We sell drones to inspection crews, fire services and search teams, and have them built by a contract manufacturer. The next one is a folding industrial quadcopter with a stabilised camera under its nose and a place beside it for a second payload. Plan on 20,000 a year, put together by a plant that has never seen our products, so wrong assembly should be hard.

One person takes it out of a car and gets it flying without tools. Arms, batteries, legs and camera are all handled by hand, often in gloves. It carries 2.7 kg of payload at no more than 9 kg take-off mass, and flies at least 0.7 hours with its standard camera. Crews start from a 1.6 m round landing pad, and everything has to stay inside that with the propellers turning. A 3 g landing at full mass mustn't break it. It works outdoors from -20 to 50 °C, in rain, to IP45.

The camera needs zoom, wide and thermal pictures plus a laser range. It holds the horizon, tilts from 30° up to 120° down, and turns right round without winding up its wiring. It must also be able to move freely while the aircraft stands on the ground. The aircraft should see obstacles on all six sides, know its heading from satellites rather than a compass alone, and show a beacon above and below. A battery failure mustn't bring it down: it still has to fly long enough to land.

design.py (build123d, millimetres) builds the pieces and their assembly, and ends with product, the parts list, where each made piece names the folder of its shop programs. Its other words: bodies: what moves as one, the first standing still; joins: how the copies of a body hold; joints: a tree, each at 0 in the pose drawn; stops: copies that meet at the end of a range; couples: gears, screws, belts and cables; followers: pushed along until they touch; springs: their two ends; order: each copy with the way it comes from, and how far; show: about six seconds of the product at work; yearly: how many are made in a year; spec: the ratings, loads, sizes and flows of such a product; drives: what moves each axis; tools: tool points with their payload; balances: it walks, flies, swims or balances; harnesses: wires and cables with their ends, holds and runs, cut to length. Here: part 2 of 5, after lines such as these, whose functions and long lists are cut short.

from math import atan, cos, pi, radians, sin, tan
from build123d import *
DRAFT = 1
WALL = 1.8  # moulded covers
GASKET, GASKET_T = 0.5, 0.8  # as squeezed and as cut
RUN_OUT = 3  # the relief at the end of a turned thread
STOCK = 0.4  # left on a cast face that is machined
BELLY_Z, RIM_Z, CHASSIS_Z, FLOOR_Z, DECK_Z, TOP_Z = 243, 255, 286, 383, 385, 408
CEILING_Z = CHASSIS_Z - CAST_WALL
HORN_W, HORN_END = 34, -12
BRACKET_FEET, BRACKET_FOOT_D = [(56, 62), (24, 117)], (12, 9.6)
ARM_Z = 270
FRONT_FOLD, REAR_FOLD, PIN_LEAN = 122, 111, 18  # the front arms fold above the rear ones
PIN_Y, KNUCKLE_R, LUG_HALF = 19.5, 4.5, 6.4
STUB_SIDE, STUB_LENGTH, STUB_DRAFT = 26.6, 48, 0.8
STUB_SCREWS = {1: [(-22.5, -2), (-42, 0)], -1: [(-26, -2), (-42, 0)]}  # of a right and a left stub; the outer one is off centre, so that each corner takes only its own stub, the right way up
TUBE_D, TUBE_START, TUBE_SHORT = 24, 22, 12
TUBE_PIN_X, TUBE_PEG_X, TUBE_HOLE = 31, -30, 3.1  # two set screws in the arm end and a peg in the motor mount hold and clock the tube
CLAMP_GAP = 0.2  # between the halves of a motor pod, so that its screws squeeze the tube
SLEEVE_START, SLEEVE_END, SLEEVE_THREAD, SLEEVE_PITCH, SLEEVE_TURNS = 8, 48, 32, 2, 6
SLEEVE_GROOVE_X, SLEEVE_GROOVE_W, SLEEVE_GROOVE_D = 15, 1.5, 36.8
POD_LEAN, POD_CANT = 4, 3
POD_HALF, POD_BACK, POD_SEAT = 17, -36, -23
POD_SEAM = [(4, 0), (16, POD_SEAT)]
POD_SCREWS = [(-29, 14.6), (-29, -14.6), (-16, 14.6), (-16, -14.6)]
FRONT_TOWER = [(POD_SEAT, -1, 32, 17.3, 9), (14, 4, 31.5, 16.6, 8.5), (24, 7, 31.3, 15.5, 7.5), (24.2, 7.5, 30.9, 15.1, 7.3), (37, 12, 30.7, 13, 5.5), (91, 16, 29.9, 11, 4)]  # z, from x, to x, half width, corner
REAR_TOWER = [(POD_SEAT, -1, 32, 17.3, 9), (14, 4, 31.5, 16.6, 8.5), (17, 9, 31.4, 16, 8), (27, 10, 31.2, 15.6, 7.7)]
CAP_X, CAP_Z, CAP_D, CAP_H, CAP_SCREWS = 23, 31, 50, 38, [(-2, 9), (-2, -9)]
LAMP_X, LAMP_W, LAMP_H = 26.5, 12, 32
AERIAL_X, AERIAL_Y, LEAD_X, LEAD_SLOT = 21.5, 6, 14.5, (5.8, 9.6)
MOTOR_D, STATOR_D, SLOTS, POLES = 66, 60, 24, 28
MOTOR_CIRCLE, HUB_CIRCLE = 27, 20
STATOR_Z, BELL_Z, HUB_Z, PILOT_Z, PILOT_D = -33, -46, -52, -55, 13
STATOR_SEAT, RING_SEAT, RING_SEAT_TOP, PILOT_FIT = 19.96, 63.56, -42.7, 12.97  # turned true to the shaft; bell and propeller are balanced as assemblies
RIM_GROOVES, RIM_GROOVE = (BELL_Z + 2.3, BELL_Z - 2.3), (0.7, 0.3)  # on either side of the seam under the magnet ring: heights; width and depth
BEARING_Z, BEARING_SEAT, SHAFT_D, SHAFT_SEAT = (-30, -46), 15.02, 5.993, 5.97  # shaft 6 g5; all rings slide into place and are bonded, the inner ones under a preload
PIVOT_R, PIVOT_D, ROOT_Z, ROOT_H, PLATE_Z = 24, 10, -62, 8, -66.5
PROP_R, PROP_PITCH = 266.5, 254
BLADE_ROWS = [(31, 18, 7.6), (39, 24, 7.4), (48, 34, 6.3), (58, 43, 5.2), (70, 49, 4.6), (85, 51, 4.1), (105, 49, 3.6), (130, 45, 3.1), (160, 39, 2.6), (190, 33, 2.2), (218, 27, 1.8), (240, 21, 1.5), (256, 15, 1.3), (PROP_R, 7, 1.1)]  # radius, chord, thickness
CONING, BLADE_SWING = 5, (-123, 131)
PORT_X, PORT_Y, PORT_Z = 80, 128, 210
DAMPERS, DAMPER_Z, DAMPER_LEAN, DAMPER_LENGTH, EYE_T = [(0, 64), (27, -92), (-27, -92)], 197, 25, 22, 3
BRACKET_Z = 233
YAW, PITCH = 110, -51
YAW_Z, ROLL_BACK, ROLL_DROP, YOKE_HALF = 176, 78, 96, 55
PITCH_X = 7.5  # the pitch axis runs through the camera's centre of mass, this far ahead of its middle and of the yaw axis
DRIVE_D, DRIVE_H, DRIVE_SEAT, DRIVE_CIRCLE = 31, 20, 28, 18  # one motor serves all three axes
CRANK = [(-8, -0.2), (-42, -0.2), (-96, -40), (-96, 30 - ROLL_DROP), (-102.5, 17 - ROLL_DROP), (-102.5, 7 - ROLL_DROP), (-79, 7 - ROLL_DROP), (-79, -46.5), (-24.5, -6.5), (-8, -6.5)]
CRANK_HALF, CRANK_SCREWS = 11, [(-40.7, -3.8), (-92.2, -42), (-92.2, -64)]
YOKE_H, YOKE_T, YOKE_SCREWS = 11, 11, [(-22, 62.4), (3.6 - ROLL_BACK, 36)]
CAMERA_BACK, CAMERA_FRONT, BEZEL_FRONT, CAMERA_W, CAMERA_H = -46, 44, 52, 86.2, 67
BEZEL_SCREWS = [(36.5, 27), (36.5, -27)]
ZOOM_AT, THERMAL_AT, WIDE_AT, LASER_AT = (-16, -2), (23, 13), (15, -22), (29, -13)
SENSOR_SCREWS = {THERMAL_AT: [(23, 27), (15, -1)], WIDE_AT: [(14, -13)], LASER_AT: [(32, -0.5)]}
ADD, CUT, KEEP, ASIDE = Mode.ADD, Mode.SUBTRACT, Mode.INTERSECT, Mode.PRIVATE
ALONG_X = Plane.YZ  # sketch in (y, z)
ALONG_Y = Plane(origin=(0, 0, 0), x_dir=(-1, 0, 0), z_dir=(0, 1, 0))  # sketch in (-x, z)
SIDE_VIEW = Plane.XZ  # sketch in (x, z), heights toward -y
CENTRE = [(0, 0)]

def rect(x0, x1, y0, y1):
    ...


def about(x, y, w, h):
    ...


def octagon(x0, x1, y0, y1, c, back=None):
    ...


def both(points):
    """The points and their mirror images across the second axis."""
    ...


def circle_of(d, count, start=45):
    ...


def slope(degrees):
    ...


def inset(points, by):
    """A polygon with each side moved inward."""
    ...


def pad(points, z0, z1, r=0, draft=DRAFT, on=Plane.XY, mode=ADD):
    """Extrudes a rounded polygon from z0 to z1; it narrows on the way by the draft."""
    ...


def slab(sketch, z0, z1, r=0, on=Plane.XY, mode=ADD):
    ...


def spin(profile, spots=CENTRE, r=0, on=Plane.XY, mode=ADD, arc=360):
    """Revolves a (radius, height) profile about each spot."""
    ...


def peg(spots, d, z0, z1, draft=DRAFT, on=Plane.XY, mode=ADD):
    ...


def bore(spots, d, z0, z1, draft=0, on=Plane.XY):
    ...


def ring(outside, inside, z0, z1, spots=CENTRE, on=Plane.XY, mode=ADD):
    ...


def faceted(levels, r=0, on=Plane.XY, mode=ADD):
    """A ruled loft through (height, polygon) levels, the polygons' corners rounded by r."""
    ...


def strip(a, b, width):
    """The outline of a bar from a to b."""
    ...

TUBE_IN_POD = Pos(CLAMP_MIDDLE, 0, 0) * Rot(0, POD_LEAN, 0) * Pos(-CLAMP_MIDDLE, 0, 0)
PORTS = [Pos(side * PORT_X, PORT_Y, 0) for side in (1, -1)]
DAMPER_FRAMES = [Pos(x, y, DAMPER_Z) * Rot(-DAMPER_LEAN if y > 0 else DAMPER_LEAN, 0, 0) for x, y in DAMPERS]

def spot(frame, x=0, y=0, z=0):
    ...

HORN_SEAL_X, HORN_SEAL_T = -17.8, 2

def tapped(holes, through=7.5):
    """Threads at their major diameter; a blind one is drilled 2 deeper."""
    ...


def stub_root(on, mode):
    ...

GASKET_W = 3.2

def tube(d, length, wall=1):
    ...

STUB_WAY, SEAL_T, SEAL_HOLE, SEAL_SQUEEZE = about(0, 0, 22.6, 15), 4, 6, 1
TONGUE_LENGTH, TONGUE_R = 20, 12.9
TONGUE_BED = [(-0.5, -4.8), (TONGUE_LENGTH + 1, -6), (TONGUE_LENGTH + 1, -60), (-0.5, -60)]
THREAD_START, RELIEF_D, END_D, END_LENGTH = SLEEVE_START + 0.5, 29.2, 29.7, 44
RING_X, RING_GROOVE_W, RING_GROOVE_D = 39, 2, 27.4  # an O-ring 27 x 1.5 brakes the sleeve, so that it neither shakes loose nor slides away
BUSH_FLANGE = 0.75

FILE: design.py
def knuckle(back, z0, z1, on=Plane.XY):
    """An eye round the hinge pin, with a web that runs back along the arm; its cheeks have draft from the pin."""
    lug = peg([(0, PIN_Y)], 2 * KNUCKLE_R, z0 - 1, z1 + 1, 0, on, ASIDE)[0] + slab([(0, 6), (0, PIN_Y + 2), (back * 0.5, PIN_Y + 2), (back, 14), (back, 6.2)], z0 - 1, z1 + 1, on=on, mode=ASIDE)
    add(lug & slab([(-9, z0 + 0.1), (0, z0), (9, z0 + 0.1), (9, z1 - 0.1), (0, z1), (-9, z1 - 0.1)], 0, -30, on=Plane(on.location * SIDE_VIEW.location), mode=ASIDE))


def arm_stub(side, machined=True):
    pin, r, neck = Plane(Rot(-side * PIN_LEAN, 0, 0)), SLEEVE_THREAD / 2, THREAD_START - RUN_OUT
    tip = [(RELIEF_D / 2, neck), (RELIEF_D / 2, THREAD_START), (r, THREAD_START), (r, TONGUE_LENGTH - 1), (r - 1, TONGUE_LENGTH)] if machined else [(r + 0.1, TONGUE_LENGTH)]
    with BuildPart() as part:
        stub_root(Location(), ADD)
        for s in (1, -1):
            knuckle(-7.5, *sorted((s * (LUG_HALF + BUSH_FLANGE + 0.15), s * 13)), pin)
        tongue = spin([(12, -5), (r + 0.2, -2), (r + 0.35, 0), (r + 0.24, neck), *tip, (TONGUE_R + 0.3, TONGUE_LENGTH), (TONGUE_R, 0), (12, 0)],
                      on=Plane(pin.location * ALONG_X.location * Rot(0, 0, 180)), mode=ASIDE, arc=170)[0]
        add(tongue & slab([(x, s * z) for s in (1, -1) for x, z in [(-20, 10.9), (0, 11.3), (20, 10.9)][::s]], 0, 30, on=Plane(pin.location * SIDE_VIEW.location), mode=ASIDE))
        for x0, x1 in ((0.01, -STUB_LENGTH / 2), (-STUB_LENGTH - 0.01, -STUB_LENGTH / 2)):  # cable way
            pad(STUB_WAY, x0, x1, 7, 1.5, ALONG_X, CUT)
        if machined:
            bore([(0, PIN_Y)], 3.98, -16, 16, on=pin)
            bore(STUB_SCREWS[side], 4, -15, 15)
    return part.part


def make_right_arm_stub(machined=True):
    return arm_stub(1, machined)


def make_left_arm_stub(machined=True):
    return arm_stub(-1, machined)


def make_stub_seal():
    with BuildPart() as part:
        slab(inset(STUB_WAY, -SEAL_SQUEEZE), 0, SEAL_T, 7 + SEAL_SQUEEZE)
        bore(CENTRE, SEAL_HOLE, 0, SEAL_T)
    return part.part


def make_horn_seal():
    """Fills the chassis' horn all round a stub; its foot stands on the belly cover, between the gasket's runs."""
    rim, foot = RIM_Z - ARM_Z, HORN_W / 2 - GASKET_W
    with BuildPart() as part:
        slab(both([(foot, rim - GASKET - 0.25), (foot, rim), (HORN_W / 2 - 1.55, rim), (HORN_W / 2 - 2.35, CEILING_Z - ARM_Z + 0.15)]), 0, HORN_SEAL_T)
        slab(inset(about(0, 0, STUB_SIDE, STUB_SIDE), 0.4), 0, HORN_SEAL_T, 8.6, mode=CUT)
    return part.part


def make_tube_seal():
    with BuildPart() as part:
        ring(TUBE_D - 2 + 2 * SEAL_SQUEEZE, SEAL_HOLE, 0, SEAL_T)
    return part.part


END_NECK, SLEEVE_BORE = SLEEVE_START - 0.2, END_D + 0.15
SLEEVE_LEAD, SLEEVE_LEAD_ANGLE = 2, 15  # the O-ring's lead-in, to ISO 3601-2
SLEEVE_MOUTH = SLEEVE_BORE + 2 * SLEEVE_LEAD * slope(SLEEVE_LEAD_ANGLE)


def make_arm_end(machined=True):
    r = END_D / 2
    tip = [(r, END_NECK), (r, END_LENGTH - 0.5), (r - 0.5, END_LENGTH)] if machined else [(r + 0.8, END_NECK), (r + 0.3, END_LENGTH)]
    with BuildPart() as part:
        spin([(0, 0), (16.35, 0), (16.15, END_NECK), *tip, (0, END_LENGTH)], on=ALONG_X)
        knuckle(7.5, -LUG_HALF, LUG_HALF)
        add(spin([(TONGUE_R - 0.15, -1), (18, -1), (18, 23), (TONGUE_R + 0.2, 23)], on=ALONG_X, mode=ASIDE)[0] & slab(TONGUE_BED, -20, 20, mode=ASIDE), mode=CUT)
        spin([(0, -0.1), (11.3, -0.1), (10.6, 1), (10.1, TUBE_START + 0.3), (0, TUBE_START + 0.3)], on=ALONG_X, mode=CUT)
        if machined:
            bore(CENTRE, TUBE_D + 0.2, END_LENGTH + 1, TUBE_START, on=ALONG_X)
            ring(END_D + 1, RING_GROOVE_D, RING_X - RING_GROOVE_W / 2, RING_X + RING_GROOVE_W / 2, on=ALONG_X, mode=CUT)
            bore([(TUBE_PIN_X, 0)], 3, -END_D, END_D)
            bore([(0, PIN_Y)], 5.5, -8, 8)
        else:  # a web stays in the middle, for the sprue
            bore(CENTRE, TUBE_D - 0.3, END_LENGTH + 0.1, TUBE_START + 2.5, 1.2, ALONG_X)
    return part.part


def make_lock_sleeve(machined=True):
    r, minor, relief = SLEEVE_THREAD / 2, SLEEVE_BORE / 2, TONGUE_LENGTH + RUN_OUT
    nut = [(minor, END_LENGTH), (minor, relief + SLEEVE_LEAD), (SLEEVE_MOUTH / 2, relief), (r + 0.2, relief), (r + 0.2, TONGUE_LENGTH), (r, TONGUE_LENGTH), (r, THREAD_START)] if machined else [(minor - 0.55, END_LENGTH), (minor - 0.15, THREAD_START)]
    with BuildPart() as part:
        spin([(r + 0.5, SLEEVE_START), (18.6, SLEEVE_START), (18, SLEEVE_END - 4), (16.2, SLEEVE_END), (12.3, SLEEVE_END), (12.4, END_LENGTH), *nut, (r + 0.4, THREAD_START)])
        add([pad(about(18.1, 0, 2.4, 4), SLEEVE_START, SLEEVE_END - 7, 0.8, 0.7, Plane(Rot(0, 0, 30 * k)), ASIDE) for k in range(12)])  # grip ribs
        if machined:
            ring(SLEEVE_GROOVE_D + 4, SLEEVE_GROOVE_D, SLEEVE_GROOVE_X - SLEEVE_GROOVE_W, SLEEVE_GROOVE_X, mode=CUT)
    return part.part


def arm_tube(arm):
    """Has a hole for the peg of a left and of a right motor mount."""
    turn = PIN_LEAN + (POD_CANT if arm.front else -POD_CANT)
    with BuildPart() as part:
        ring(TUBE_D, TUBE_D - 2, TUBE_START, arm.length - TUBE_SHORT, on=ALONG_X)
        bore([(TUBE_PIN_X, 0)], TUBE_HOLE, -TUBE_D, TUBE_D)
        for side in (1, -1):
            bore([(arm.length + TUBE_PEG_X, 0)], TUBE_HOLE, 0, -TUBE_D, on=Plane(Rot(side * turn, 0, 0)))
    return part.part


TUBE_AXIS = Plane(TUBE_IN_POD * ALONG_X.location)
POD_FLOOR = POD_SEAT + 2.5
LIMITER_D = 4.5  # the motor's screws tighten on metal sleeves in the floor
SHAFT_ROOM = 0.8  # over the motor's shaft; the floor roofs the bearings, and the pod drains by the lead slot


def make_motor_mount():
    (x0, z0), (x1, z1) = POD_SEAM
    with BuildPart() as part:
        pad(rect(POD_BACK, 30, -POD_HALF, POD_HALF), 0, POD_SEAT, 2)
        slab([(POD_BACK - 1, -13.3), (-27, -15.2), (-21, POD_SEAT), (-21, -30), (POD_BACK - 1, -30)], -20, 20, on=SIDE_VIEW, mode=CUT)
        for side in (1, -1):
            faceted([(x, [(side * y, z - drop) for y, z in ((18, -5.5), (4.5, -17), (18, -17))]) for x, drop in ((POD_BACK - 1, 0), (-26, 1.5), (-13, 17.5))], on=ALONG_X, mode=CUT)
        spin([(0, 0), (3.4, 0), (3.1, -7.5), (2, -9.3), (0, -9.5)], POD_SCREWS)
        slab([(POD_BACK - 1, z0 - CLAMP_GAP), (x0, z0 - CLAMP_GAP), (x1, z1 - CLAMP_GAP), (40, z1 - CLAMP_GAP), (40, z0 + 1), (POD_BACK - 1, z0 + 1)], -20, 20, on=SIDE_VIEW, mode=CUT)
        pad(rect(-13, 32, -14.5, 14.5), 0.1, POD_FLOOR, 2, mode=CUT)
        pad(octagon(8, 29.6, -13.8, 13.8, 7, 1), POD_SEAT, POD_FLOOR)
        slab(rect(LEAD_X - 0.5, LEAD_X + 3.8, -5.7, 5.7), POD_SEAT + 0.5, POD_SEAT - 1.8, [0, 2.9, 2.9, 0])  # keeps the leads off the edge of the motor's base
        pad(about(LAMP_X + 0.5, 0, 4, 9), POD_FLOOR - 0.5, POD_FLOOR + 4, 0.5)
        pad(about(AERIAL_X - 1, AERIAL_Y, 5, 4), POD_FLOOR - 0.5, POD_FLOOR + 4, 0.5)
        slab(about(LAMP_X + 0.5, 0, 1.1, 12), POD_FLOOR + 1, 0, mode=CUT)  # slots for lamp board and aerial
        slab(about(AERIAL_X - 1, AERIAL_Y, 7, 1.1), POD_FLOOR + 1, 0, mode=CUT)
        bore(CENTRE, TUBE_D, POD_BACK - 3, -TUBE_SHORT + 1, on=TUBE_AXIS)
        pad(rect(-21.5, -15.5, -9, 9), 0, POD_FLOOR + 2.5, 1, mode=CUT)
        faceted([(0.1, rect(-24, -14.6, -12.5, 12.5)), (-12, rect(-23.8, -14.8, -12.3, 12.3)), (-18.5, rect(-18, -14.9, -12.1, 12.1))], 1, mode=CUT)
        bore(POD_SCREWS, 1.8, 1, -6.8)
        x, y, z = spot(TUBE_IN_POD, TUBE_PEG_X, 0, 0.5 - TUBE_D / 2)
        peg([(x, y)], TUBE_HOLE - 0.1, z - 1, z + 0.8, 2)
        peg(CENTRE, PILOT_D - 0.1, POD_SEAT, POD_SEAT - 0.8, 5)  # pilots the motor's base
        bore(circle_of(MOTOR_CIRCLE, 4), LIMITER_D, POD_SEAT - 1, POD_FLOOR + 1)
        bore(CENTRE, 9, POD_SEAT - 1, POD_SEAT + SHAFT_ROOM, 3)
        pad(about(LEAD_X, 0, *LEAD_SLOT), POD_FLOOR + 0.1, POD_SEAT - 2, 2, 0.7, mode=CUT)
    return part.part


def lamp_window(mode):
    return pad(about(0, 0, LAMP_W + 0.2, LAMP_H + 0.2), 33, 28.6, 2.5, on=ALONG_X, mode=mode)


def pod_housing(rows, capped):
    """The upper half of the tube clamp, with the tower that holds lamp and aerial."""
    (x0, z0), (x1, z1) = POD_SEAM
    levels = [(z, octagon(a, b, -half, half, corner, 3)) for z, a, b, half, corner in rows]
    room = [(z - (WALL if z == rows[-1][0] else 0.1 if z == POD_SEAT else 0.5), inset(points, WALL)) for z, points in levels]
    with BuildPart() as part:
        faceted(levels, 2)
        faceted([(0, rect(POD_BACK, 12, -POD_HALF, POD_HALF)), (7, rect(POD_BACK + 0.2, 12, -16.4, 16.4)), (15, rect(POD_BACK + 0.5, 12, -8, 8))], 1.5)
        slab([(x0, z0), (x1, z1 + CLAMP_GAP), (40, z1 + CLAMP_GAP), (40, z1 - 1), (-10, z1 - 1), (-10, z0)], -20, 20, on=SIDE_VIEW, mode=CUT)
        faceted(room, 1, mode=CUT)
        faceted([(-8, rect(-12.7, 12.3, -14.8, 14.8)), (6, rect(-12.4, 12.1, -14.2, 14.2)), (13, rect(-12.2, 12, -7, 7))], mode=CUT)
        bore(CENTRE, TUBE_D, POD_BACK - 3, -TUBE_SHORT + 1, on=TUBE_AXIS)
        for x, y in POD_SCREWS:  # a groove down to each screw
            pad(about(x, y * 1.19, 5.2, 10), 16, 3.5, 2.2, mode=CUT)
        bore(POD_SCREWS, 2.5, -1, 4)
        lamp_window(CUT)
        if capped:
            top, screws = rows[-1][0], [(CAP_X + x, y) for x, y in CAP_SCREWS]
            peg(screws, 5, top - 1, top - 6)
            bore(screws, 1.9, top - 7, top + 1, 0.6)
            bore([(CAP_X - 3, 0)], 7, top + 1, top - 3)
    return part.part


def make_antenna_housing():
    return pod_housing(FRONT_TOWER, False)


def make_antenna_post():
    return pod_housing(REAR_TOWER, True)


POST_TOP = REAR_TOWER[-1][0]


def make_antenna_dish():
    r = CAP_D / 2 - WALL
    with BuildPart() as part:
        spin([(0, POST_TOP), (14, POST_TOP), (r + 1.2, CAP_Z - 1), (r + 1.3, CAP_Z), (r - 0.05, CAP_Z), (r - 0.25, CAP_Z + 2.5), (r - 1.7, CAP_Z + 2.5), (r - 1.9, CAP_Z), (13.8, POST_TOP + WALL), (0, POST_TOP + WALL)])
        bore(CAP_SCREWS, 2.5, POST_TOP - 1, CAP_Z)
        bore([(-3, 0)], 7, POST_TOP - 1, CAP_Z)
    return part.part


def make_antenna_cap():
    with BuildPart() as part:
        peg(CENTRE, CAP_D, 0, CAP_H, 4.5)
        fillet(part.edges().group_by(Axis.Z)[-1], 3)
        bore(CENTRE, CAP_D - 2 * WALL, 0, CAP_H - WALL, 4.5)
        fillet(part.edges().filter_by(GeomType.CIRCLE).filter_by_position(Axis.Z, CAP_H - WALL - 0.01, CAP_H - WALL + 0.01), 1.2)
    return part.part


def make_lamp_lens():
    with BuildPart() as part:
        pad(about(0, 0, LAMP_W + 0.05, LAMP_H + 0.05), 0, 3, 2.5)
        chamfer(part.edges().group_by(Axis.Z)[-1], 0.6)
        spin([(0, 2.5), (4, 2.5), (4, 3), (3, 3.5), (1.3, 3.7), (1, 3.3), (0, 3.3)], [(0, 4.1), (0, -4.1)])  # lenslets
        pad(about(0, 0, LAMP_W - 2.6, LAMP_H - 2.6), -0.1, 1.6, 1.2, 2, mode=CUT)
    return part.part


# ---------------------------------------------------------------- rotor drive

def make_motor_base(machined=True):
    r, lower, seat = MOTOR_D / 2, BEARING_Z[1], STATOR_SEAT / 2
    barrel = [(11, STATOR_Z), (seat, STATOR_Z), (seat, lower + 0.4), (seat - 0.4, lower)] if machined else [(11, STATOR_Z - STOCK), (seat + STOCK + 0.2, STATOR_Z - STOCK), (seat + STOCK - 0.1, lower)]
    with BuildPart() as part:
        spin([(PILOT_D / 2, POD_SEAT), (r - 2.5, POD_SEAT), (r - 0.1, -25.5), (r, -28), (r - 1.4, -28), (r - 1.6, -26), (r - 3.2, -24.4), (11.4, -24.4), *barrel, (7.2, lower)])
        peg(circle_of(MOTOR_CIRCLE, 4), 6.6, -24, -29, 3)
        pad(rect(LEAD_X - 2.9, LEAD_X + 4.1, -6, 6), POD_SEAT + 0.1, -25, 2, 3, mode=CUT)
        if machined:
            bore(CENTRE, BEARING_SEAT, lower - 1, CLIP_Z)  # seat of two 696 bearings
            bore(circle_of(MOTOR_CIRCLE, 4), 3, POD_SEAT + 1, -30)
    return part.part


def rim_groove(z):
    width, depth = RIM_GROOVE
    ring(MOTOR_D + 1, MOTOR_D - 2 * depth, z - width / 2, z + width / 2, mode=CUT)


def make_motor_bell(machined=True):
    r, seat, pilot = MOTOR_D / 2, RING_SEAT / 2, PILOT_FIT / 2
    if machined:
        rim = [(seat - 0.3, RING_SEAT_TOP), (seat, RING_SEAT_TOP - 0.3), (seat, BELL_Z), (r, BELL_Z)]
        face = [(18, HUB_Z), (pilot, HUB_Z), (pilot, PILOT_Z + 0.4), (pilot - 0.4, PILOT_Z)]
    else:
        rim = [(seat + STOCK - 0.1, RING_SEAT_TOP), (seat + STOCK, BELL_Z + STOCK), (r, BELL_Z + STOCK)]
        face = [(18 - 2 * STOCK, HUB_Z - STOCK), (pilot + STOCK, HUB_Z - STOCK), (pilot + STOCK - 0.1, PILOT_Z)]
    with BuildPart() as part:
        spin([(0, BEARING_Z[1]), (4.2, BEARING_Z[1]), (4.3, -46.8), (13.5, -46.9), (15, -50), (r - 3.1, -50), (r - 2.6, RING_SEAT_TOP), *rim, (r - 0.1, -50.5), (r - 1.1, -51.5), (19, -51.5), *face, (0, PILOT_Z)])
        add([pad(about(24.6, 0, 8, 7), -52, -49.5, 2, 3, Plane(Rot(0, 0, 30 * k + 15)), ASIDE) for k in range(12)], mode=CUT)  # cooling windows
        if machined:
            rim_groove(RIM_GROOVES[1])
            bore(CENTRE, SHAFT_SEAT, PILOT_Z - 1, -45)
            bore(circle_of(HUB_CIRCLE, 2, 90), 3, HUB_Z - 1, -46)
    return part.part


SHAFT_LOW, SHAFT_HIGH, CLIP_Z, CLIP_GROOVE, CLIP_T, GROOVE_W = PILOT_Z - 2, -23, BEARING_Z[0] + 5, 5.7, 0.7, 0.9
GROOVES = (CLIP_Z, PILOT_Z - GROOVE_W)  # for DIN 471 circlips, above the bearings and under the bell


def make_motor_shaft():
    with BuildPart() as part:
        peg(CENTRE, SHAFT_D, SHAFT_LOW, SHAFT_HIGH, 0)
        chamfer(part.edges().filter_by(GeomType.CIRCLE), 0.3)
        for z in GROOVES:
            ring(7, CLIP_GROOVE, z, z + GROOVE_W, mode=CUT)
    return part.part


def wound_stator(d, hub, seat, z0, z1, slots, ends):
    """Laminated core with a coil on each tooth."""
    pitch = pi * hub / slots
    with BuildPart() as part:
        ring(d, d - 2, z0, z1)
        add([slab(about(d / 2, 0, 4, 0.2 * pitch), z0, z1, on=Plane(Rot(0, 0, 360 * (k + 0.5) / slots)), mode=ASIDE) for k in range(slots)], mode=CUT)
        ring(hub, seat, z0, z1)
        coil = about(0, (z0 + z1) / 2, 0.86 * pitch, z1 - z0 + 2 * ends)
        add([slab(coil, hub / 2 - 0.4, d / 2 - 0.8, 0.35 * pitch, Plane(Rot(0, 0, 360 * k / slots) * ALONG_X.location), ASIDE) for k in range(slots)])
    return part.part


def magnet_ring(d, yoke, inside, z0, z1, low, high, poles):
    """Steel yoke lined with magnets from low to high."""
    with BuildPart() as part:
        ring(d, d - 2 * yoke, z0, z1)
        add([slab(rect(inside / 2, d / 2 - yoke + 0.1, -1.2 * inside / poles, 1.2 * inside / poles), low, high, on=Plane(Rot(0, 0, 360 * k / poles)), mode=ASIDE) for k in range(poles)])
    return part.part


def make_motor_magnet_ring():
    blank = magnet_ring(MOTOR_D, 1.2, STATOR_D + 0.6, BELL_Z, -28.8, STATOR_Z - 9.5, STATOR_Z + 0.5, POLES)
    with BuildPart() as part:
        add(blank)
        for z in (RIM_GROOVES[0], BELL_Z + 0.3):
            rim_groove(z)
    return part.part


PIVOTS = both([(PIVOT_R, 0)])
HUB_LOW, POST_CORE_Z = HUB_Z - 5.5, PLATE_Z + 6.5


def make_propeller_hub(machined=True):
    with BuildPart() as part:
        pad(both([(6, 14.5), (16, 9.5), (32.5, 8.5), (32.5, -8.5), (16, -9.5), (6, -14.5)]), HUB_Z, HUB_LOW, 5, 3)
        peg(PIVOTS, PIVOT_D, HUB_LOW + 0.1, PLATE_Z, 0.6)
        bore(circle_of(HUB_CIRCLE, 2, 90), 3.7, HUB_Z + 0.1, HUB_LOW - 0.1, 2)
        bore(CENTRE, PILOT_D - STOCK, HUB_Z + 0.1, HUB_LOW - 0.1, 1.5)
        bore(PIVOTS, 4.8, HUB_Z + 0.1, POST_CORE_Z, 2)
        if machined:
            bore(CENTRE, PILOT_D, HUB_Z + 1, HUB_LOW - 1)
            bore(PIVOTS, 3, PLATE_Z - 1, HUB_Z + 1)
    return part.part


PLATE_T, PLATE_PLAN, PLATE_WINDOWS = 1.5, about(0, 0, 65, 18), [about(x, 0, 7, 9) for x in (-12, 12)]
PLATE_BOSS_D, PLATE_BOSS_H = 7, 2.5


def make_propeller_plate():
    with BuildPart() as part:
        slab(PLATE_PLAN, 0, PLATE_T, 6)
        for z, mode in ((PLATE_T, ADD), (0, CUT)):  # the embossed middle
            peg(CENTRE, PLATE_BOSS_D + 2 * PLATE_BOSS_H, z, z + PLATE_BOSS_H, 45, mode=mode)
        bore(PIVOTS, 3.3, -1, 2)
        for window in PLATE_WINDOWS:
            slab(window, -1, 2, 2, mode=CUT)
    return part.part


def blade_line(row, hand, share):
    """The point of a blade's camber line at that share of the chord, and half the thickness there."""
    radius, chord, thick = row
    grown = min(1, max(0, (radius - BLADE_ROWS[0][0]) / 34))
    grown = grown * grown * (3 - 2 * grown)
    angle = min(atan(PROP_PITCH / (2 * pi * radius)), radians(24)) * grown
    nose = (1 - grown) * chord / 2 + grown * (7 + 0.28 * (chord - 14)) - 9 * (radius / PROP_R) ** 6
    rise = CONING * ((radius - PIVOT_R) / (PROP_R - PIVOT_R)) ** 2 + 2.5 * grown
    z = rise - share * chord * sin(angle) + 0.18 * grown * chord * share * (1 - share)
    form = (1 - grown) * 2 * (share * (1 - share)) ** 0.5 + grown * 2.85 * share ** 0.6 * (1 - share)  # an ellipse at the root that grows into the aerofoil
    return Vector(radius - PIVOT_R, hand * (nose - share * chord * cos(angle)), z), 0.4 + (thick / 2 - 0.4) * form


CHORD_SHARES = (0, 0.06, 0.16, 0.32, 0.5, 0.75, 1)
ROOT_SLOTS, ROOT_SLOT_W = [(-4.5, 8.5, 8.8, 0), (-4.5, 8.5, -8.8, 0), (7.6, 32, 3, 3), (7.6, 32, -3, 7)], 1.6  # core out root and neck from below, to the camber line: from x, to x, y, dip


def blade(hand):
    """hand 1 turns anticlockwise seen from above."""
    sections = []
    for row in BLADE_ROWS:
        line = [blade_line(row, hand, share) for share in CHORD_SHARES]
        upper, lower = ([p + Vector(0, 0, s * t) for p, t in line] for s in (1, -1))
        skins = [Edge.make_spline(points, parameters=list(CHORD_SHARES)) for points in (upper, lower)]
        sections.append(Face(Wire([skins[0], Edge.make_line(upper[-1], lower[-1]), skins[1], Edge.make_line(lower[0], upper[0])])))
    with BuildPart() as part:
        loft(sections)
        for s in (1, -1):
            pad(octagon(-10, 10.5, -12, 12, 1.5, 6), 0, s * ROOT_H / 2, 2, 3)
        bore(CENTRE, PIVOT_D + 0.2, -ROOT_H, ROOT_H)
        for x0, x1, y, dip in ROOT_SLOTS:
            above = slab(about(0, 0, 80, 40), -0.1, ROOT_H, on=Plane(Pos(x0, 0) * Rot(0, dip, 0)), mode=ASIDE)
            add(pad(strip((x0, hand * y), (x1, hand * y), ROOT_SLOT_W), -ROOT_H, 1, 0.6, 1.5, mode=ASIDE) - above, mode=CUT)
    return part.part


def make_blade_ccw():
    return blade(1)


def make_blade_cw():
    return blade(-1)


# ---------------------------------------------------------------- gimbal mount

def flap(frame, height, inward):
    """Two (y, z) points on the middle plane of a damper's eye: beyond it, and inward of it."""
    out = 1 if frame.position.Y > 0 else -1
    return [tuple(spot(frame, 0, out * reach, height)[1:]) for reach in (12, -inward)]


PLATE_FOLD = [*flap(DAMPER_FRAMES[1], 0, 10), (-18, PORT_Z + 3), (30, PORT_Z + 3), *flap(DAMPER_FRAMES[0], 0, 10)[::-1]]
BRACKET_FOLD = [(PORT_Y + y, z) for y, z in (*flap(DAMPER_FRAMES[1], DAMPER_LENGTH, 10), (-72, BRACKET_Z), (4, BRACKET_Z), *flap(DAMPER_FRAMES[0], DAMPER_LENGTH, 10)[::-1])]


def truss(fold, bars, eyes):
    """Bars and eyes that follow a folded plane."""
    low = min(z for y, z in fold) - 2
    add([pad(strip(a, b, width), low, low + 28, mode=ASIDE) for a, b, width in bars])
    peg(eyes, 14, low, low + 28)
    lift = EYE_T / 2 / cos(radians(DAMPER_LEAN))
    depth = [lift if k in (0, 1, len(fold) - 2, len(fold) - 1) else 2.5 for k in range(len(fold))]
    slab([(y, z - t) for (y, z), t in zip(fold, depth)] + [(y, z + t) for (y, z), t in zip(fold, depth)][::-1], -130, 130, on=ALONG_X, mode=KEEP)


def make_gimbal_bracket(machined=True):
    frames = [port * frame * Pos(0, 0, DAMPER_LENGTH) for port in PORTS for frame in DAMPER_FRAMES]
    front, outer, inner = (tuple(spot(frame)[:2]) for frame in frames[:3])
    rear_foot, front_foot = BRACKET_FEET
    half = [(front_foot, front, 5), (rear_foot, front, 5), (rear_foot, outer, 5), (rear_foot, inner, 5), (rear_foot, front_foot, 4)]
    bars = half + [((-a[0], a[1]), (-b[0], b[1]), w) for a, b, w in half] + [(*both([front_foot]), 4)]
    with BuildPart() as part:
        truss(BRACKET_FOLD, bars, both([front, outer, inner]))
        for foot, d in zip(BRACKET_FEET, BRACKET_FOOT_D):
            peg(both([foot]), d, BRACKET_Z - 2.5, BELLY_Z, 2)
        bore(both(BRACKET_FEET), 6.6, BRACKET_Z - 3, BELLY_Z - 2.2, 2)
        if machined:
            bore(both(BRACKET_FEET), 3.4, BRACKET_Z, BELLY_Z + 1)
            for frame in frames:
                bore(CENTRE, 6, -3, 3, on=Plane(frame))
    return part.part


SPIGOT_D, LUG_D, LIP_T, BAYONET_TURN = 22, 25.2, 2, 90
LUGS, LUG_PLAY, LUG_RAMP = [(0, 80), (180, 50)], 3, (3.2, 0.7)  # heading and arc: unequal, so that a gimbal goes on one way only; their ramps draw it in
PORT_TOP, PORT_FACE, PORT_D = 226, PORT_Z + 0.3, 29
PORT_GASKET_T, PORT_GASKET_NOTCHES = 0.5, (2, 3.4)  # seals the port's face on the gimbal or the cap; notched for the plungers' balls and the lock pin
PLUNGERS, PLUNGER_H = circle_of(29, 2, 120), 9  # two ball plungers, off the lock notch's path, press the gimbal onto the lugs
LOCK_AT, LOCK_NOSE, LOCK_SEAT, LOCK_BODY, LOCK_TRAVEL = (15.3, 0), PORT_Z - 1.6, PORT_Z + 1.8, 3.6, 2.2  # a sprung pin keeps it from turning until its knob is lifted
KNOB_Z, SPRING_Z = LOCK_SEAT + LOCK_BODY / 2, LOCK_SEAT + LOCK_BODY
SPRING_D, SPRING_WIRE, SPRING_FITTED, SPRING_FREE = 3.6, 0.35, PORT_TOP - 5 - SPRING_Z, 7.2
KNOB_SLOT = rect(-1.2, 1.2, KNOB_Z - 1.3, KNOB_Z + LOCK_TRAVEL + 1)
KNOB_D, KNOB_LENGTH = 16, 9  # for gloved fingers


def lug_ramp(turn, arc, over=0):
    """What is taken off the leading end of a lug."""
    end, top, (length, drop) = LUG_D / 2 * sin(radians(arc / 2)) + 0.1, PORT_Z - LIP_T - over, LUG_RAMP
    return slab([(end, top - drop), (end, top + drop), (end - 2 * length, top + drop)], 0, 4 * LUG_D, on=Plane(Rot(0, 0, turn) * ALONG_X.location), mode=ASIDE)


def make_damped_plate(machined=True):
    front, outer, inner = DAMPERS
    bars = [((side * 10, 0), front, 3.6) for side in (1, -1)] + [((7, 0), outer, 4.5), ((-7, 0), inner, 4.5), ((21, -65), (-21, -65), 3.6)]
    with BuildPart() as part:
        truss(PLATE_FOLD, bars, DAMPERS)
        spin([(0, PORT_Z - 4.5), (SPIGOT_D / 2 - 0.7, PORT_Z - 4.5), (SPIGOT_D / 2 - 0.1, PORT_Z - 3.9), (SPIGOT_D / 2, PORT_FACE), (PORT_D / 2, PORT_FACE), (14.1, PORT_TOP - 2), (12.5, PORT_TOP), (0, PORT_TOP)])
        peg(PLUNGERS, 7.4, PORT_FACE, PORT_TOP - 4)
        peg([LOCK_AT], 8, PORT_FACE, PORT_TOP)
        for turn, arc in LUGS:
            add(spin(rect(10, LUG_D / 2, PORT_Z - 4.5, PORT_Z - LIP_T), on=Plane(Rot(0, 0, turn)), mode=ASIDE, arc=arc)[0] - lug_ramp(turn, arc))
        slab(KNOB_SLOT, LOCK_AT[0] + 1, LOCK_AT[0] + 5, on=ALONG_X, mode=CUT)
        bore(CENTRE, 17.4, PORT_Z - 4.6, PORT_Z, 3)
        bore(CENTRE, 23.6, PORT_TOP + 0.1, PORT_Z + 2, 2)
        if machined:
            bore(CENTRE, 18, PORT_Z - 5, PORT_Z + 3)
            bore(PLUNGERS, 4, PORT_Z, PORT_TOP + 1)
            spin([(0, PORT_Z), (1.6, PORT_Z), (1.6, LOCK_SEAT), (2.1, LOCK_SEAT + 0.3), (2.1, PORT_TOP - 6.5), (2.5, PORT_TOP - 6.5), (2.5, PORT_TOP + 1), (0, PORT_TOP + 1)], [LOCK_AT], mode=CUT)
            for frame in DAMPER_FRAMES:
                bore(CENTRE, 6, -3, 3, on=Plane(frame))
    return part.part


def make_lock_pin():
    with BuildPart() as part:
        spin([(0, LOCK_NOSE), (1.2, LOCK_NOSE), (1.5, LOCK_NOSE + 0.3), (1.5, LOCK_SEAT - 0.06), (2, LOCK_SEAT + 0.24), (2, SPRING_Z - 0.3), (1.7, SPRING_Z), (0, SPRING_Z)])
        bore([(0, KNOB_Z)], 2, -3, 3, on=ALONG_X)
    return part.part


def make_lock_spring():
    return tube(SPRING_D, SPRING_FITTED, SPRING_WIRE)


def make_release_knob():
    """A cap that is glued over the head of the knob screw; a key still reaches the screw through it."""
    across, high, key = HEADS["ISO4762", 2]
    r, seat, floor = KNOB_D / 2, across / 2, KNOB_LENGTH - WALL
    with BuildPart() as part:
        spin([(seat + 0.1, 0), (3.6, 0), (3.73, floor), (r - WALL - 0.13, floor), (r - WALL, 0), (r, 0), (r - 0.14, KNOB_LENGTH - 1), (r - 1.1, KNOB_LENGTH), (1.23, KNOB_LENGTH), (1.1, high), (seat + 0.05, high)])
    return part.part


def lock_notch(top):
    pad(rect(LOCK_AT[0] - 1.8, 20, -1.7, 1.7), top + 0.1, top - 2, 1, 2, mode=CUT)


def make_port_gasket():
    with BuildPart() as part:
        ring(PORT_D, SPIGOT_D, 0, PORT_GASKET_T)
        for spots, d in zip((PLUNGERS, [LOCK_AT]), PORT_GASKET_NOTCHES):
            bore(spots, d, -1, PORT_GASKET_T + 1)
    return part.part


def make_port_lid():
    with BuildPart() as part:
        spin([(1.35, 1.4), (11.5, 1.4), (12.5, 0.9), (12.55, 0), (11.74, 0), (11.67, -2), (10.5, -2), (10.4, 0), (1.35, 0)])
    return part.part


def make_port_cap():
    with BuildPart() as part:
        spin([(0, -16), (13, -16), (14.2, -15), (14.5, 0), (SPIGOT_D / 2 - 0.05, 0), (SPIGOT_D / 2 - 0.05, -LIP_T), (LUG_D / 2 + 0.05, -LIP_T), (LUG_D / 2 + 0.05, -5), (12.2, -14), (0, -14)])
        lock_notch(0)
    return part.part


def make_damper():
    t, mid = EYE_T / 2, DAMPER_LENGTH / 2
    half = [(1.5, -t - 2.2), (3.2, -t - 2.2), (4.2, -t - 0.6), (4.2, -t), (3, -t), (3, t), (5.5, t), (5.5, t + 1.2), (4.6, t + 2.2), (6, t + 4.2), (6.8, mid - 2)]
    with BuildPart() as part:
        spin(half + [(r, DAMPER_LENGTH - z) for r, z in reversed(half)])
    return part.part


DROP_PIN_D, DROP_HEAD_D, DROP_HEAD_T, DROP_HEAD_Z, DROP_BARB_D, DROP_BARB_H = 2, 7.5, 1, -6, 2.8, 1.3
DROP_WASHER_Z, COLLET_BORE, COLLET_H, COLLET_WALL, COLLET_FINGERS, COLLET_SLIT = 25.7, 3, 3, 0.4, 6, 0.3  # the washer's fingers spring over the pin's barb and close behind it
COLLET_ROOT = DROP_WASHER_Z + DROP_HEAD_T
COLLET_TIP = COLLET_ROOT + COLLET_H


def make_anti_drop_pin():
    r, head, back, tip = DROP_PIN_D / 2, DROP_HEAD_D / 2, DROP_HEAD_Z - DROP_HEAD_T, COLLET_TIP + DROP_BARB_H
    with BuildPart() as part:
        spin([(0, back), (head - 0.25, back), (head, DROP_HEAD_Z), (r, DROP_HEAD_Z), (r, COLLET_TIP), (DROP_BARB_D / 2, COLLET_TIP), (DROP_BARB_D / 4, tip), (0, tip)])
    return part.part


def make_anti_drop_washer():
    root, tip = COLLET_BORE / 2, DROP_PIN_D / 2
    with BuildPart() as part:
        ring(DROP_HEAD_D, COLLET_BORE, DROP_WASHER_Z, COLLET_ROOT)
        spin([(root, COLLET_ROOT), (root + COLLET_WALL, COLLET_ROOT), (tip + COLLET_WALL, COLLET_TIP), (tip, COLLET_TIP)])
        for end in circle_of(DROP_HEAD_D, COLLET_FINGERS, 0):
            slab(strip((0, 0), end, COLLET_SLIT), COLLET_ROOT, COLLET_TIP + 1, mode=CUT)
    return part.part


# ---------------------------------------------------------------- gimbal

CONTACT_Z = PORT_Z - 5.5  # where the contacts of port and gimbal meet


# A gimbal motor: z runs from the seat of its base to the face of its cup
DRIVE_BEARINGS, DRIVE_BEARING_H, DRIVE_BEARING_SEAT = (-0.5, 12.5), 3.5, 12.02  # two MR128, bonded on either side of a shoulder
DRIVE_BARREL, DRIVE_STATOR, DRIVE_STATOR_SEAT = DRIVE_BEARINGS[1] + DRIVE_BEARING_H, (3, 15), 14.46
CUP_MOUTH, CUP_FLOOR, CUP_BORE = 1.8, DRIVE_BARREL + 0.6, 28.5

DRIVE_PINS, DRIVE_BOARD_Z, DRIVE_SPIGOT = [(9.6 * cos(radians(a)), 9.6 * sin(radians(a))) for a in (60, 90, 120)], -3.5, DRIVE_SEAT - 0.04
BASE_SCREW_R = 17.2  # two countersunk screws hold and clock each base in its housing
BASE_SCREWS = [Rot(0, 0, turn) * Pos(BASE_SCREW_R, 0, -1.5) * ALONG_X.location * Rot(0, 0, 30) for turn in (0, 180)]
YAW_DRIVE = Pos(0, 0, YAW_Z + DRIVE_H) * Rot(0, 0, 90 + YAW) * Rot(180, 0, 0)


def base_screw_hole(frame):
    spin([(0, 2), (4.25, 2), (1.1, -1.15), (1.1, -4), (0, -4)], on=Plane(frame), mode=CUT)


def make_yaw_housing(machined=True):
    seat, skirt, lip, groove = YAW_Z + DRIVE_H, DRIVE_D / 2 + 0.3, SPIGOT_D / 2 + 0.1, LUG_D / 2 + 0.15
    with BuildPart() as part:
        spin([(skirt + 0.3, YAW_Z + 0.6), (17.3, YAW_Z + 0.6), (17.55, 194), (17.9, 195), (17.6, PORT_Z - 0.8), (16.9, PORT_Z), (lip + 0.5, PORT_Z), (lip, PORT_Z - 0.5), (lip, PORT_Z - LIP_T), (groove, PORT_Z - LIP_T),
              (groove + 0.05, PORT_Z - 4.8), (DRIVE_SEAT / 2 - 0.06, PORT_Z - 6.5), (DRIVE_SEAT / 2 + 0.07, seat), (skirt, seat)])
        add([pad(about(17.6, 0, 1.6, 2), 195, PORT_Z - 3, on=Plane(Rot(0, 0, 90 + YAW + 20 * k)), mode=ASIDE) for k in range(18) if k % 9])  # grip
        lock_notch(PORT_Z)
        for (turn, arc), (other, other_arc) in zip(LUGS, LUGS[::-1]):
            start, end = turn + arc / 2 + 0.5, turn + 180 - BAYONET_TURN - other_arc / 2 - LUG_PLAY - 0.5  # a rib ends each lug's travel, and bars the wrong way to the other
            spin(rect(lip + 0.2, groove + 0.5, PORT_Z - 4.5, PORT_Z - LIP_T), on=Plane(Rot(0, 0, (start + end) / 2)), arc=end - start)
            spin(rect(10, groove - 0.03, PORT_Z - LIP_T - 0.5, PORT_Z + 1), on=Plane(Rot(0, 0, turn - BAYONET_TURN)), mode=CUT, arc=arc + 2 * LUG_PLAY)  # the lug's way in
        if machined:
            for screw_frame in BASE_SCREWS:
                base_screw_hole(YAW_DRIVE * screw_frame)
    return part.part


def make_gimbal_motor_base(machined=True):
    r, seat, low = DRIVE_SPIGOT / 2, DRIVE_STATOR_SEAT / 2, DRIVE_STATOR[0]
    if machined:
        spigot = [(r - 0.4, DRIVE_BOARD_Z), (r, DRIVE_BOARD_Z + 0.4), (r, 0), (DRIVE_D / 2, 0)]
        barrel = [(8.1, low), (seat, low), (seat, DRIVE_BARREL - 0.4), (seat - 0.4, DRIVE_BARREL)]
    else:
        spigot = [(r + STOCK - 0.1, DRIVE_BOARD_Z), (r + STOCK, -STOCK), (DRIVE_D / 2 - 0.05, -STOCK), (DRIVE_D / 2, 0)]
        barrel = [(8.1, low + STOCK), (seat + STOCK + 0.1, low + STOCK), (seat + STOCK - 0.15, DRIVE_BARREL)]
    with BuildPart() as part:
        spin([(5.15, DRIVE_BEARINGS[0]), (7.3, DRIVE_BEARINGS[0]), (7.5, 0), (r - 1.5, 0), (r - 1.3, DRIVE_BOARD_Z), *spigot, (DRIVE_D / 2 - 0.05, 1.4), (8.2, 1.4), *barrel, (5.65, DRIVE_BARREL)])
        for side in (1, -1):
            pad(rect(side * 10.8, side * 13.4, -2.6, 2.6), 0.1, DRIVE_BOARD_Z, draft=2)
        bore(DRIVE_PINS, 2.2, 1.5, -0.1, 2)
        if machined:
            for z in DRIVE_BEARINGS:
                bore(CENTRE, DRIVE_BEARING_SEAT, z, z + DRIVE_BEARING_H)
            for screw_frame in BASE_SCREWS:
                bore(CENTRE, 2, 0, -7, on=Plane(screw_frame))
    return part.part


HOLLOW_LOW, HOLLOW_BORE, HOLLOW_D, HOLLOW_THREAD, HOLLOW_PITCH = DRIVE_BOARD_Z + 0.3, 6, 7.993, 8, 0.5  # ground to 8 g5; the encoder's magnet is the nut that preloads the bearings
HOLLOW_SEAT, HOLLOW_FIT, HOLLOW_HEAD, HOLLOW_HEAD_SEAT, HOLLOW_HEAD_T = 9, 8.97, 13, 13.25, 1  # knurled into the cup; the link's screws clamp the head


def make_gimbal_motor_cup(machined=True):
    r = DRIVE_D / 2
    with BuildPart() as part:
        spin([(0, CUP_FLOOR), (CUP_BORE / 2 - 0.48, CUP_FLOOR), (CUP_BORE / 2 - 0.15, CUP_MOUTH), (r, CUP_MOUTH), (r - 0.2, DRIVE_H - 0.4), (r - 0.6, DRIVE_H), (0, DRIVE_H)])
        if machined:
            bore(CENTRE, CUP_BORE, CUP_MOUTH, CUP_FLOOR)
            bore(CENTRE, HOLLOW_FIT, CUP_FLOOR, DRIVE_H)
            bore(CENTRE, HOLLOW_HEAD_SEAT, DRIVE_H - HOLLOW_HEAD_T, DRIVE_H)
            bore(circle_of(DRIVE_CIRCLE, 4), 2, CUP_FLOOR, DRIVE_H)
    return part.part


def make_gimbal_shaft():
    r, way_r, neck = HOLLOW_D / 2, HOLLOW_BORE / 2, DRIVE_H - HOLLOW_HEAD_T
    with BuildPart() as part:
        spin([(way_r, HOLLOW_LOW + 0.2), (way_r + 0.2, HOLLOW_LOW), (r - 0.3, HOLLOW_LOW), (r, HOLLOW_LOW + 0.3), (r, DRIVE_BARREL), (HOLLOW_SEAT / 2, DRIVE_BARREL), (HOLLOW_SEAT / 2, neck),
              (HOLLOW_HEAD / 2, neck), (HOLLOW_HEAD / 2, DRIVE_H), (way_r + 0.8, DRIVE_H), (way_r, DRIVE_H - 0.8)])
    return part.part


def make_encoder_magnet():
    r, low, high = HOLLOW_THREAD / 2, HOLLOW_LOW, DRIVE_BEARINGS[0]
    with BuildPart() as part:
        spin([(r, high), (4.6, high), (4.6, high - 0.8), (6.5, high - 0.8), (6.5, low), (r, low)])
        bore(both([(5.3, 0)]), 1.2, low, low + 1)  # for a pin spanner
    return part.part


def make_gimbal_stator():
    core = wound_stator(24.4, 16.8, 14.5, *DRIVE_STATOR, 12, 1)
    with BuildPart() as part:
        add(core)
        bore(CENTRE, 16.6, 0, DRIVE_STATOR[0])
        peg(DRIVE_PINS, 0.7, DRIVE_STATOR[0], DRIVE_BOARD_Z - THIN_BOARD - 0.5, 0)
    return part.part


PITCH_SEAT, CAMERA_PAD, PITCH_BORE = YOKE_HALF - DRIVE_H, 44, 35
EAR_Z, EAR_T, EAR_CIRCLE, FLANGE_D = CAMERA_PAD - PITCH_SEAT, 2, 41, 37.6  # the flange by which motor and idle bearing are screwed to the camera
EARS = circle_of(EAR_CIRCLE, 3, 0)
PITCH_RANGE, STOP_ARC = (-132.5, 42.5), 30


def camera_flange(low):
    r = PITCH_BORE / 2 - 0.03
    spin([(0, low), (r - 0.5, low), (r - 0.012 * (EAR_Z - low), low + 0.4), (r, EAR_Z), (FLANGE_D / 2, EAR_Z), (FLANGE_D / 2 - 0.1, EAR_Z + EAR_T), (0, EAR_Z + EAR_T)])
    for tip in circle_of(EAR_CIRCLE + 6, len(EARS), 0):
        pad(strip((0, 0), tip, 6), EAR_Z, EAR_Z + EAR_T, 2.6, 2)


def make_pitch_housing(machined=True):
    low, r = DRIVE_BOARD_Z - THIN_BOARD, DRIVE_D / 2 + 0.35
    with BuildPart() as part:
        camera_flange(low)
        spin([(0, low), (DRIVE_SEAT / 2, low), (DRIVE_SEAT / 2 + 0.08, 0), (r, 0), (r + 0.25, EAR_Z + EAR_T), (0, EAR_Z + EAR_T)], mode=CUT)
        if machined:
            bore(EARS, 2.3, EAR_Z, EAR_Z + EAR_T)
            for screw_frame in BASE_SCREWS:
                base_screw_hole(screw_frame)
    return part.part


IDLE_FLOOR = DRIVE_BEARINGS[1] - 1  # the idle bearing's outer ring floats in its seat, so that the yoke's span doesn't load the bearings


def make_idle_hub(machined=True):
    r, floor, top = DRIVE_D / 2, EAR_Z + 1, DRIVE_H - 0.6
    with BuildPart() as part:
        camera_flange(EAR_Z - 1.2)
        peg(CENTRE, DRIVE_D, EAR_Z + EAR_T, top)
        bore(CENTRE, DRIVE_D - 2.8, top, floor, 1.5)
        peg(CENTRE, 15, floor, DRIVE_BARREL, 1.5)
        bore(CENTRE, DRIVE_BEARING_SEAT - 2 * STOCK, DRIVE_BARREL, floor + 0.5, 1.5)
        for angle, side in zip(PITCH_RANGE, (-1, 1)):  # the pitch stops
            spin([(12, floor), (r - 1, floor), (r - 1, top), (12.3, top)], on=Plane(Rot(0, 0, 180 - angle - side * STOP_ARC)), arc=STOP_ARC)
        if machined:
            bore(CENTRE, DRIVE_BEARING_SEAT, DRIVE_BARREL, IDLE_FLOOR)
            bore(EARS, 2.3, EAR_Z, EAR_Z + EAR_T)
    return part.part


IDLE_PIN_D = 7.96


def make_idle_pin(machined=True):
    r, low = IDLE_PIN_D / 2, DRIVE_BEARINGS[1]
    pin = [(r - 0.4, low), (r, low + 0.4), (r, DRIVE_BARREL), (4.6, DRIVE_BARREL)] if machined else [(4.5, low)]
    with BuildPart() as part:
        spin([(0, low), *pin, (4.62, CUP_FLOOR), (11.4, CUP_FLOOR), (11.5, DRIVE_H), (2.3, DRIVE_H), (2.1, low + 2), (0, low + 2)])
        spin([(11, DRIVE_H - 3), (13.5, DRIVE_H - 3), (13.6, DRIVE_H), (11, DRIVE_H)], arc=STOP_ARC)  # runs between the hub's stops
        if machined:
            bore(circle_of(DRIVE_CIRCLE, 4), 2, CUP_FLOOR, DRIVE_H)
    return part.part


ROLL_AXIS = Plane(Pos(PITCH_X - ROLL_BACK - DRIVE_H, 0, -ROLL_DROP) * ALONG_X.location)
ROLL_RANGE, ROLL_LUG = (-90, 90 - STOP_ARC), 3  # a lug of the yoke passes the shorter left half of the arm's barrel, and stops on the right one


def yaw_arm(side, machined):
    """Half of the cranked arm: side 1 is the left one, which takes the screw heads."""
    barrel = Plane(ROLL_AXIS.location * Rot(0, 0, 90 - 90 * side))
    room = inset([(4.6, CRANK[0][1]), *CRANK[1:-1], (4.6, CRANK[-1][1])], 1.3)
    with BuildPart() as part:
        faceted([(0, CRANK), (-side * (CRANK_HALF - 1.5), inset(CRANK, 0.2)), (-side * CRANK_HALF, inset(CRANK, 1.6))], 1.2, SIDE_VIEW)
        spin([(0, 0), (17.3, 0), (17.3, -5.6), (16.3, -6.7), (0, -7.1)])
        mouth = DRIVE_H - (ROLL_LUG + 0.4 if side > 0 else 0.6)
        spin([(0, -13.5), (16.5, -12.7), (18.3, -10.5), (18.3, 4), (17.5, mouth - 0.3), (0, mouth)], on=barrel)
        slab(rect(-120, 30, -120, 10), 0, side * 30, on=SIDE_VIEW, mode=CUT)
        add(pad(room, side * 0.1, -side * (CRANK_HALF - 1.6), 1, 2, SIDE_VIEW, ASIDE) - slab(rect(-18, 30, side * 3.2, side * 20), -10, 1, mode=ASIDE), mode=CUT)
        seat, clear = DRIVE_SEAT / 2 + 0.03, DRIVE_D / 2 + 0.4
        spin([(0, -12.1), (15.6, -11.3), (16.8, -9.9), (16.6, DRIVE_BOARD_Z - 0.7), (seat, DRIVE_BOARD_Z - 0.5), (seat, 0), (clear, 0), (clear, DRIVE_H), (0, DRIVE_H)], on=barrel, mode=CUT)
        bore(CENTRE, 5, 1, -3)
        peg(CRANK_SCREWS, 6.7, -side * (CRANK_HALF - 1.3), 0, 1.5, SIDE_VIEW)
        holes = [p for p in circle_of(DRIVE_CIRCLE, 4) if p[1] * side > 0]
        if side > 0:
            bore(CRANK_SCREWS, 4.4, -CRANK_HALF - 0.1, -4, 1.5, SIDE_VIEW)
        bore(holes, 4.45, -8, -3, 1.5)
        if machined:
            bore(holes, 2.3, 1, -8)
            base_screw_hole(barrel.location * BASE_SCREWS[0])
            if side > 0:
                bore(CRANK_SCREWS, 2.3, 1, -5, on=SIDE_VIEW)
            else:
                tapped([((x, 0, z), (0, -1, 0), 2, 5) for x, z in CRANK_SCREWS])
    return part.part


def make_yaw_arm_left(machined=True):
    return yaw_arm(1, machined)


def make_yaw_arm_right(machined=True):
    return yaw_arm(-1, machined)


YOKE_OUT, ROLL_SEAT = YOKE_HALF + YOKE_T, (39, 18)
YOKE_SPOTS = [(x, s * y) for x, y in YOKE_SCREWS for s in (1, -1)]
PITCH_AXES = [ALONG_Y, SIDE_VIEW]


def pitch_cup(on, mode):
    return peg(CENTRE, 25, YOKE_OUT + 0.4, YOKE_HALF + 2, 2, on, mode)


def yoke(side, machined):
    """Half of the fork that carries the camera: side 1 is the upper one; the lower one takes the screw heads."""
    half = [(-6, YOKE_HALF + 0.3), (-6, YOKE_OUT), (21 - ROLL_BACK, YOKE_OUT), (-ROLL_BACK + 0.3, 42)]
    inner = [(-ROLL_BACK + YOKE_T, 39), (25.5 - ROLL_BACK, YOKE_HALF + 0.3)]
    plan = half + [(x, -y) for x, y in reversed(inner + half)] + inner
    with BuildPart() as part:
        faceted([(0, plan), (side * (YOKE_H - 1.5), inset(plan, 0.2)), (side * YOKE_H, inset(plan, 1.6))], 3)
        for on in PITCH_AXES:
            peg(CENTRE, 28, YOKE_HALF - (0 if machined else 0.5), YOKE_OUT + 0.3, 0, on)
        if not machined:  # the seats are cast with draft
            pad(about(0, 0, 40, 2 * YOKE_HALF - 0.2), side * 15, -side, draft=1.2, mode=CUT)
        slab(about(0, 0, *ROLL_SEAT), -ROLL_BACK, -ROLL_BACK + 1, 2, ALONG_X)  # seat on the roll motor
        if side > 0:
            spin(rect(DRIVE_D / 2 + 0.4, 17.8, -ROLL_BACK - ROLL_LUG, -ROLL_BACK), on=Plane(ALONG_X.location * Rot(0, 0, STOP_ARC / 2)), arc=STOP_ARC)
        slab(rect(-90, 30, -80, 80), 0, -side * 20, mode=CUT)
        add(pad(inset(plan, 1.4), -side * 0.1, side * (YOKE_H - 1.5), 1.5, 2, mode=ASIDE) - pad(rect(-15.4, 0, -80, 80), side * 12, -side, draft=2, mode=ASIDE), mode=CUT)
        for on in PITCH_AXES:
            pitch_cup(on, CUT)
            bore(CENTRE, 5, YOKE_HALF - 1, YOKE_HALF + 3, on=on)
            bore([p for p in circle_of(DRIVE_CIRCLE, 4) if p[1] * side > 0], 2.5, YOKE_HALF - 1, YOKE_HALF + 3, on=on)
        for s in (1, -1):
            pad(about(-14, s * (YOKE_HALF + 5), 6, 5), -side * 0.1, side * 2.5, draft=3, mode=CUT)  # cable way
        bore(CENTRE, 5, -ROLL_BACK - 1, -ROLL_BACK + 3, on=ALONG_X)
        peg(YOKE_SPOTS, 6.6, side * (YOKE_H - 1.4), 0, 1.5)
        holes = [p for p in circle_of(DRIVE_CIRCLE, 4) if p[1] * side > 0]
        if side < 0:
            bore(YOKE_SPOTS, 4.4, -YOKE_H - 0.1, -4, 1.5)
        if machined:
            bore(holes, 2.3, -ROLL_BACK - 1, -ROLL_BACK + 3, on=ALONG_X)
            bore(holes, 4, -ROLL_BACK + 1.6, -ROLL_BACK + YOKE_T + 1, on=ALONG_X)
            if side < 0:
                bore(YOKE_SPOTS, 2.3, 1, -5)
            else:
                tapped([((x, y, 0), (0, 0, 1), 2, 5) for x, y in YOKE_SPOTS])
    return part.part


def make_yoke_upper(machined=True):
    return yoke(1, machined)


def make_yoke_lower(machined=True):
    return yoke(-1, machined)


def make_yoke_cap():
    with BuildPart() as part:
        spin([(0, 2.2), (8, 1.9), (13.4, 1), (14, 0), (12.45, 0), (12.38, -2), (11.2, -2), (11.1, 0), (8, 0.5), (0, 0.8)])
    return part.part


CAMERA_SECTION = octagon(-CAMERA_W / 2, CAMERA_W / 2, -CAMERA_H / 2, CAMERA_H / 2, 5)
CAMERA_SIDES = [Plane(Pos(PITCH_X, 0, 0) * on.location * Rot(0, 0, turn)) for on, turn in zip(PITCH_AXES, (0, 180))]
CAMERA_TOP = Pos(CAMERA_FRONT, 0, CAMERA_H / 2) * Rot(0, -DRAFT, 0) * Pos(-CAMERA_FRONT, 0, 0)
FINS, FIN_PITCH, FIN_START = 18, 3.4, -39


def make_camera_body(machined=True):
    with BuildPart() as part:
        pad(CAMERA_SECTION, CAMERA_FRONT, CAMERA_BACK, 5, on=ALONG_X)
        chamfer(part.edges().group_by(Axis.X)[0], 1.5)
        pad(inset(CAMERA_SECTION, 1.7), CAMERA_FRONT + 0.1, CAMERA_BACK + 2, 3.3, on=ALONG_X, mode=CUT)
        for y, z in both(BEZEL_SCREWS):  # corner ribs for the screws
            sy, sz = (1 if v > 0 else -1 for v in (y, z))
            corner = lambda near, far: [(y - sy * near, z - sz * near), (y + sy * (far + 2.6), z - sz * near), (y + sy * (far + 2.6), z + sz * (far - 2)), (y + sy * (far - 2), z + sz * (far + 2.6)), (y - sy * near, z + sz * (far + 2.6))]
            faceted([(CAMERA_BACK + 1.5, corner(3.2, 1.7)), (CAMERA_FRONT, corner(2.2, 2.8))], on=ALONG_X)
        for on in CAMERA_SIDES:  # seats of the pitch housing and the idle hub, bored in line
            root, top = CAMERA_W / 2 - 1.6, CAMERA_PAD + STOCK * (not machined)
            peg(CENTRE, PITCH_BORE + 4, root, top, 5, on)
            peg(EARS, 7, root, top, 5, on)
            bore(CENTRE, PITCH_BORE - 0.6 * (not machined), top, root - 2, on=on)
            if machined:
                bore(EARS, 2, top, root - 2, on=on)
        add([pad(about(FIN_START + k * FIN_PITCH, 26, 2, 26), 0.1, -0.6, 0, 10, Plane(CAMERA_TOP), ASIDE) for k in range(FINS)], mode=CUT)  # cooling ribs
        if machined:
            tapped([((CAMERA_FRONT, y, z), (-1, 0, 0), 2, 5) for y, z in both(BEZEL_SCREWS)])
    return part.part


def make_camera_hood():
    with BuildPart() as part:
        pad([(-44, -36), (43, -36), (43, -8), (30, 3), (-34, 3), (-44, -4)], 0, 3, 3, 10)
        add([pad(about(-32 + 11 * k, -22, 1.6, 22), 3.1, 2.5, 0, 15, mode=ASIDE) for k in range(7)], mode=CUT)
    return part.part


BEZEL_RIM, BEZEL_BACK = CAMERA_FRONT + GASKET, BEZEL_FRONT - 1.8
ROUND_EYES = [(ZOOM_AT, 42, 6), (WIDE_AT, 9, 0), (LASER_AT, 15, 0)]  # place, glass, how far it stands out
SENSOR_SPOTS = [at for screws in SENSOR_SCREWS.values() for at in screws]


def make_camera_gasket():
    with BuildPart() as part:
        slab(CAMERA_SECTION, 0, GASKET_T, 5)
        slab(inset(CAMERA_SECTION, 2.6), 0, GASKET_T, 2.4, mode=CUT)
    return part.part
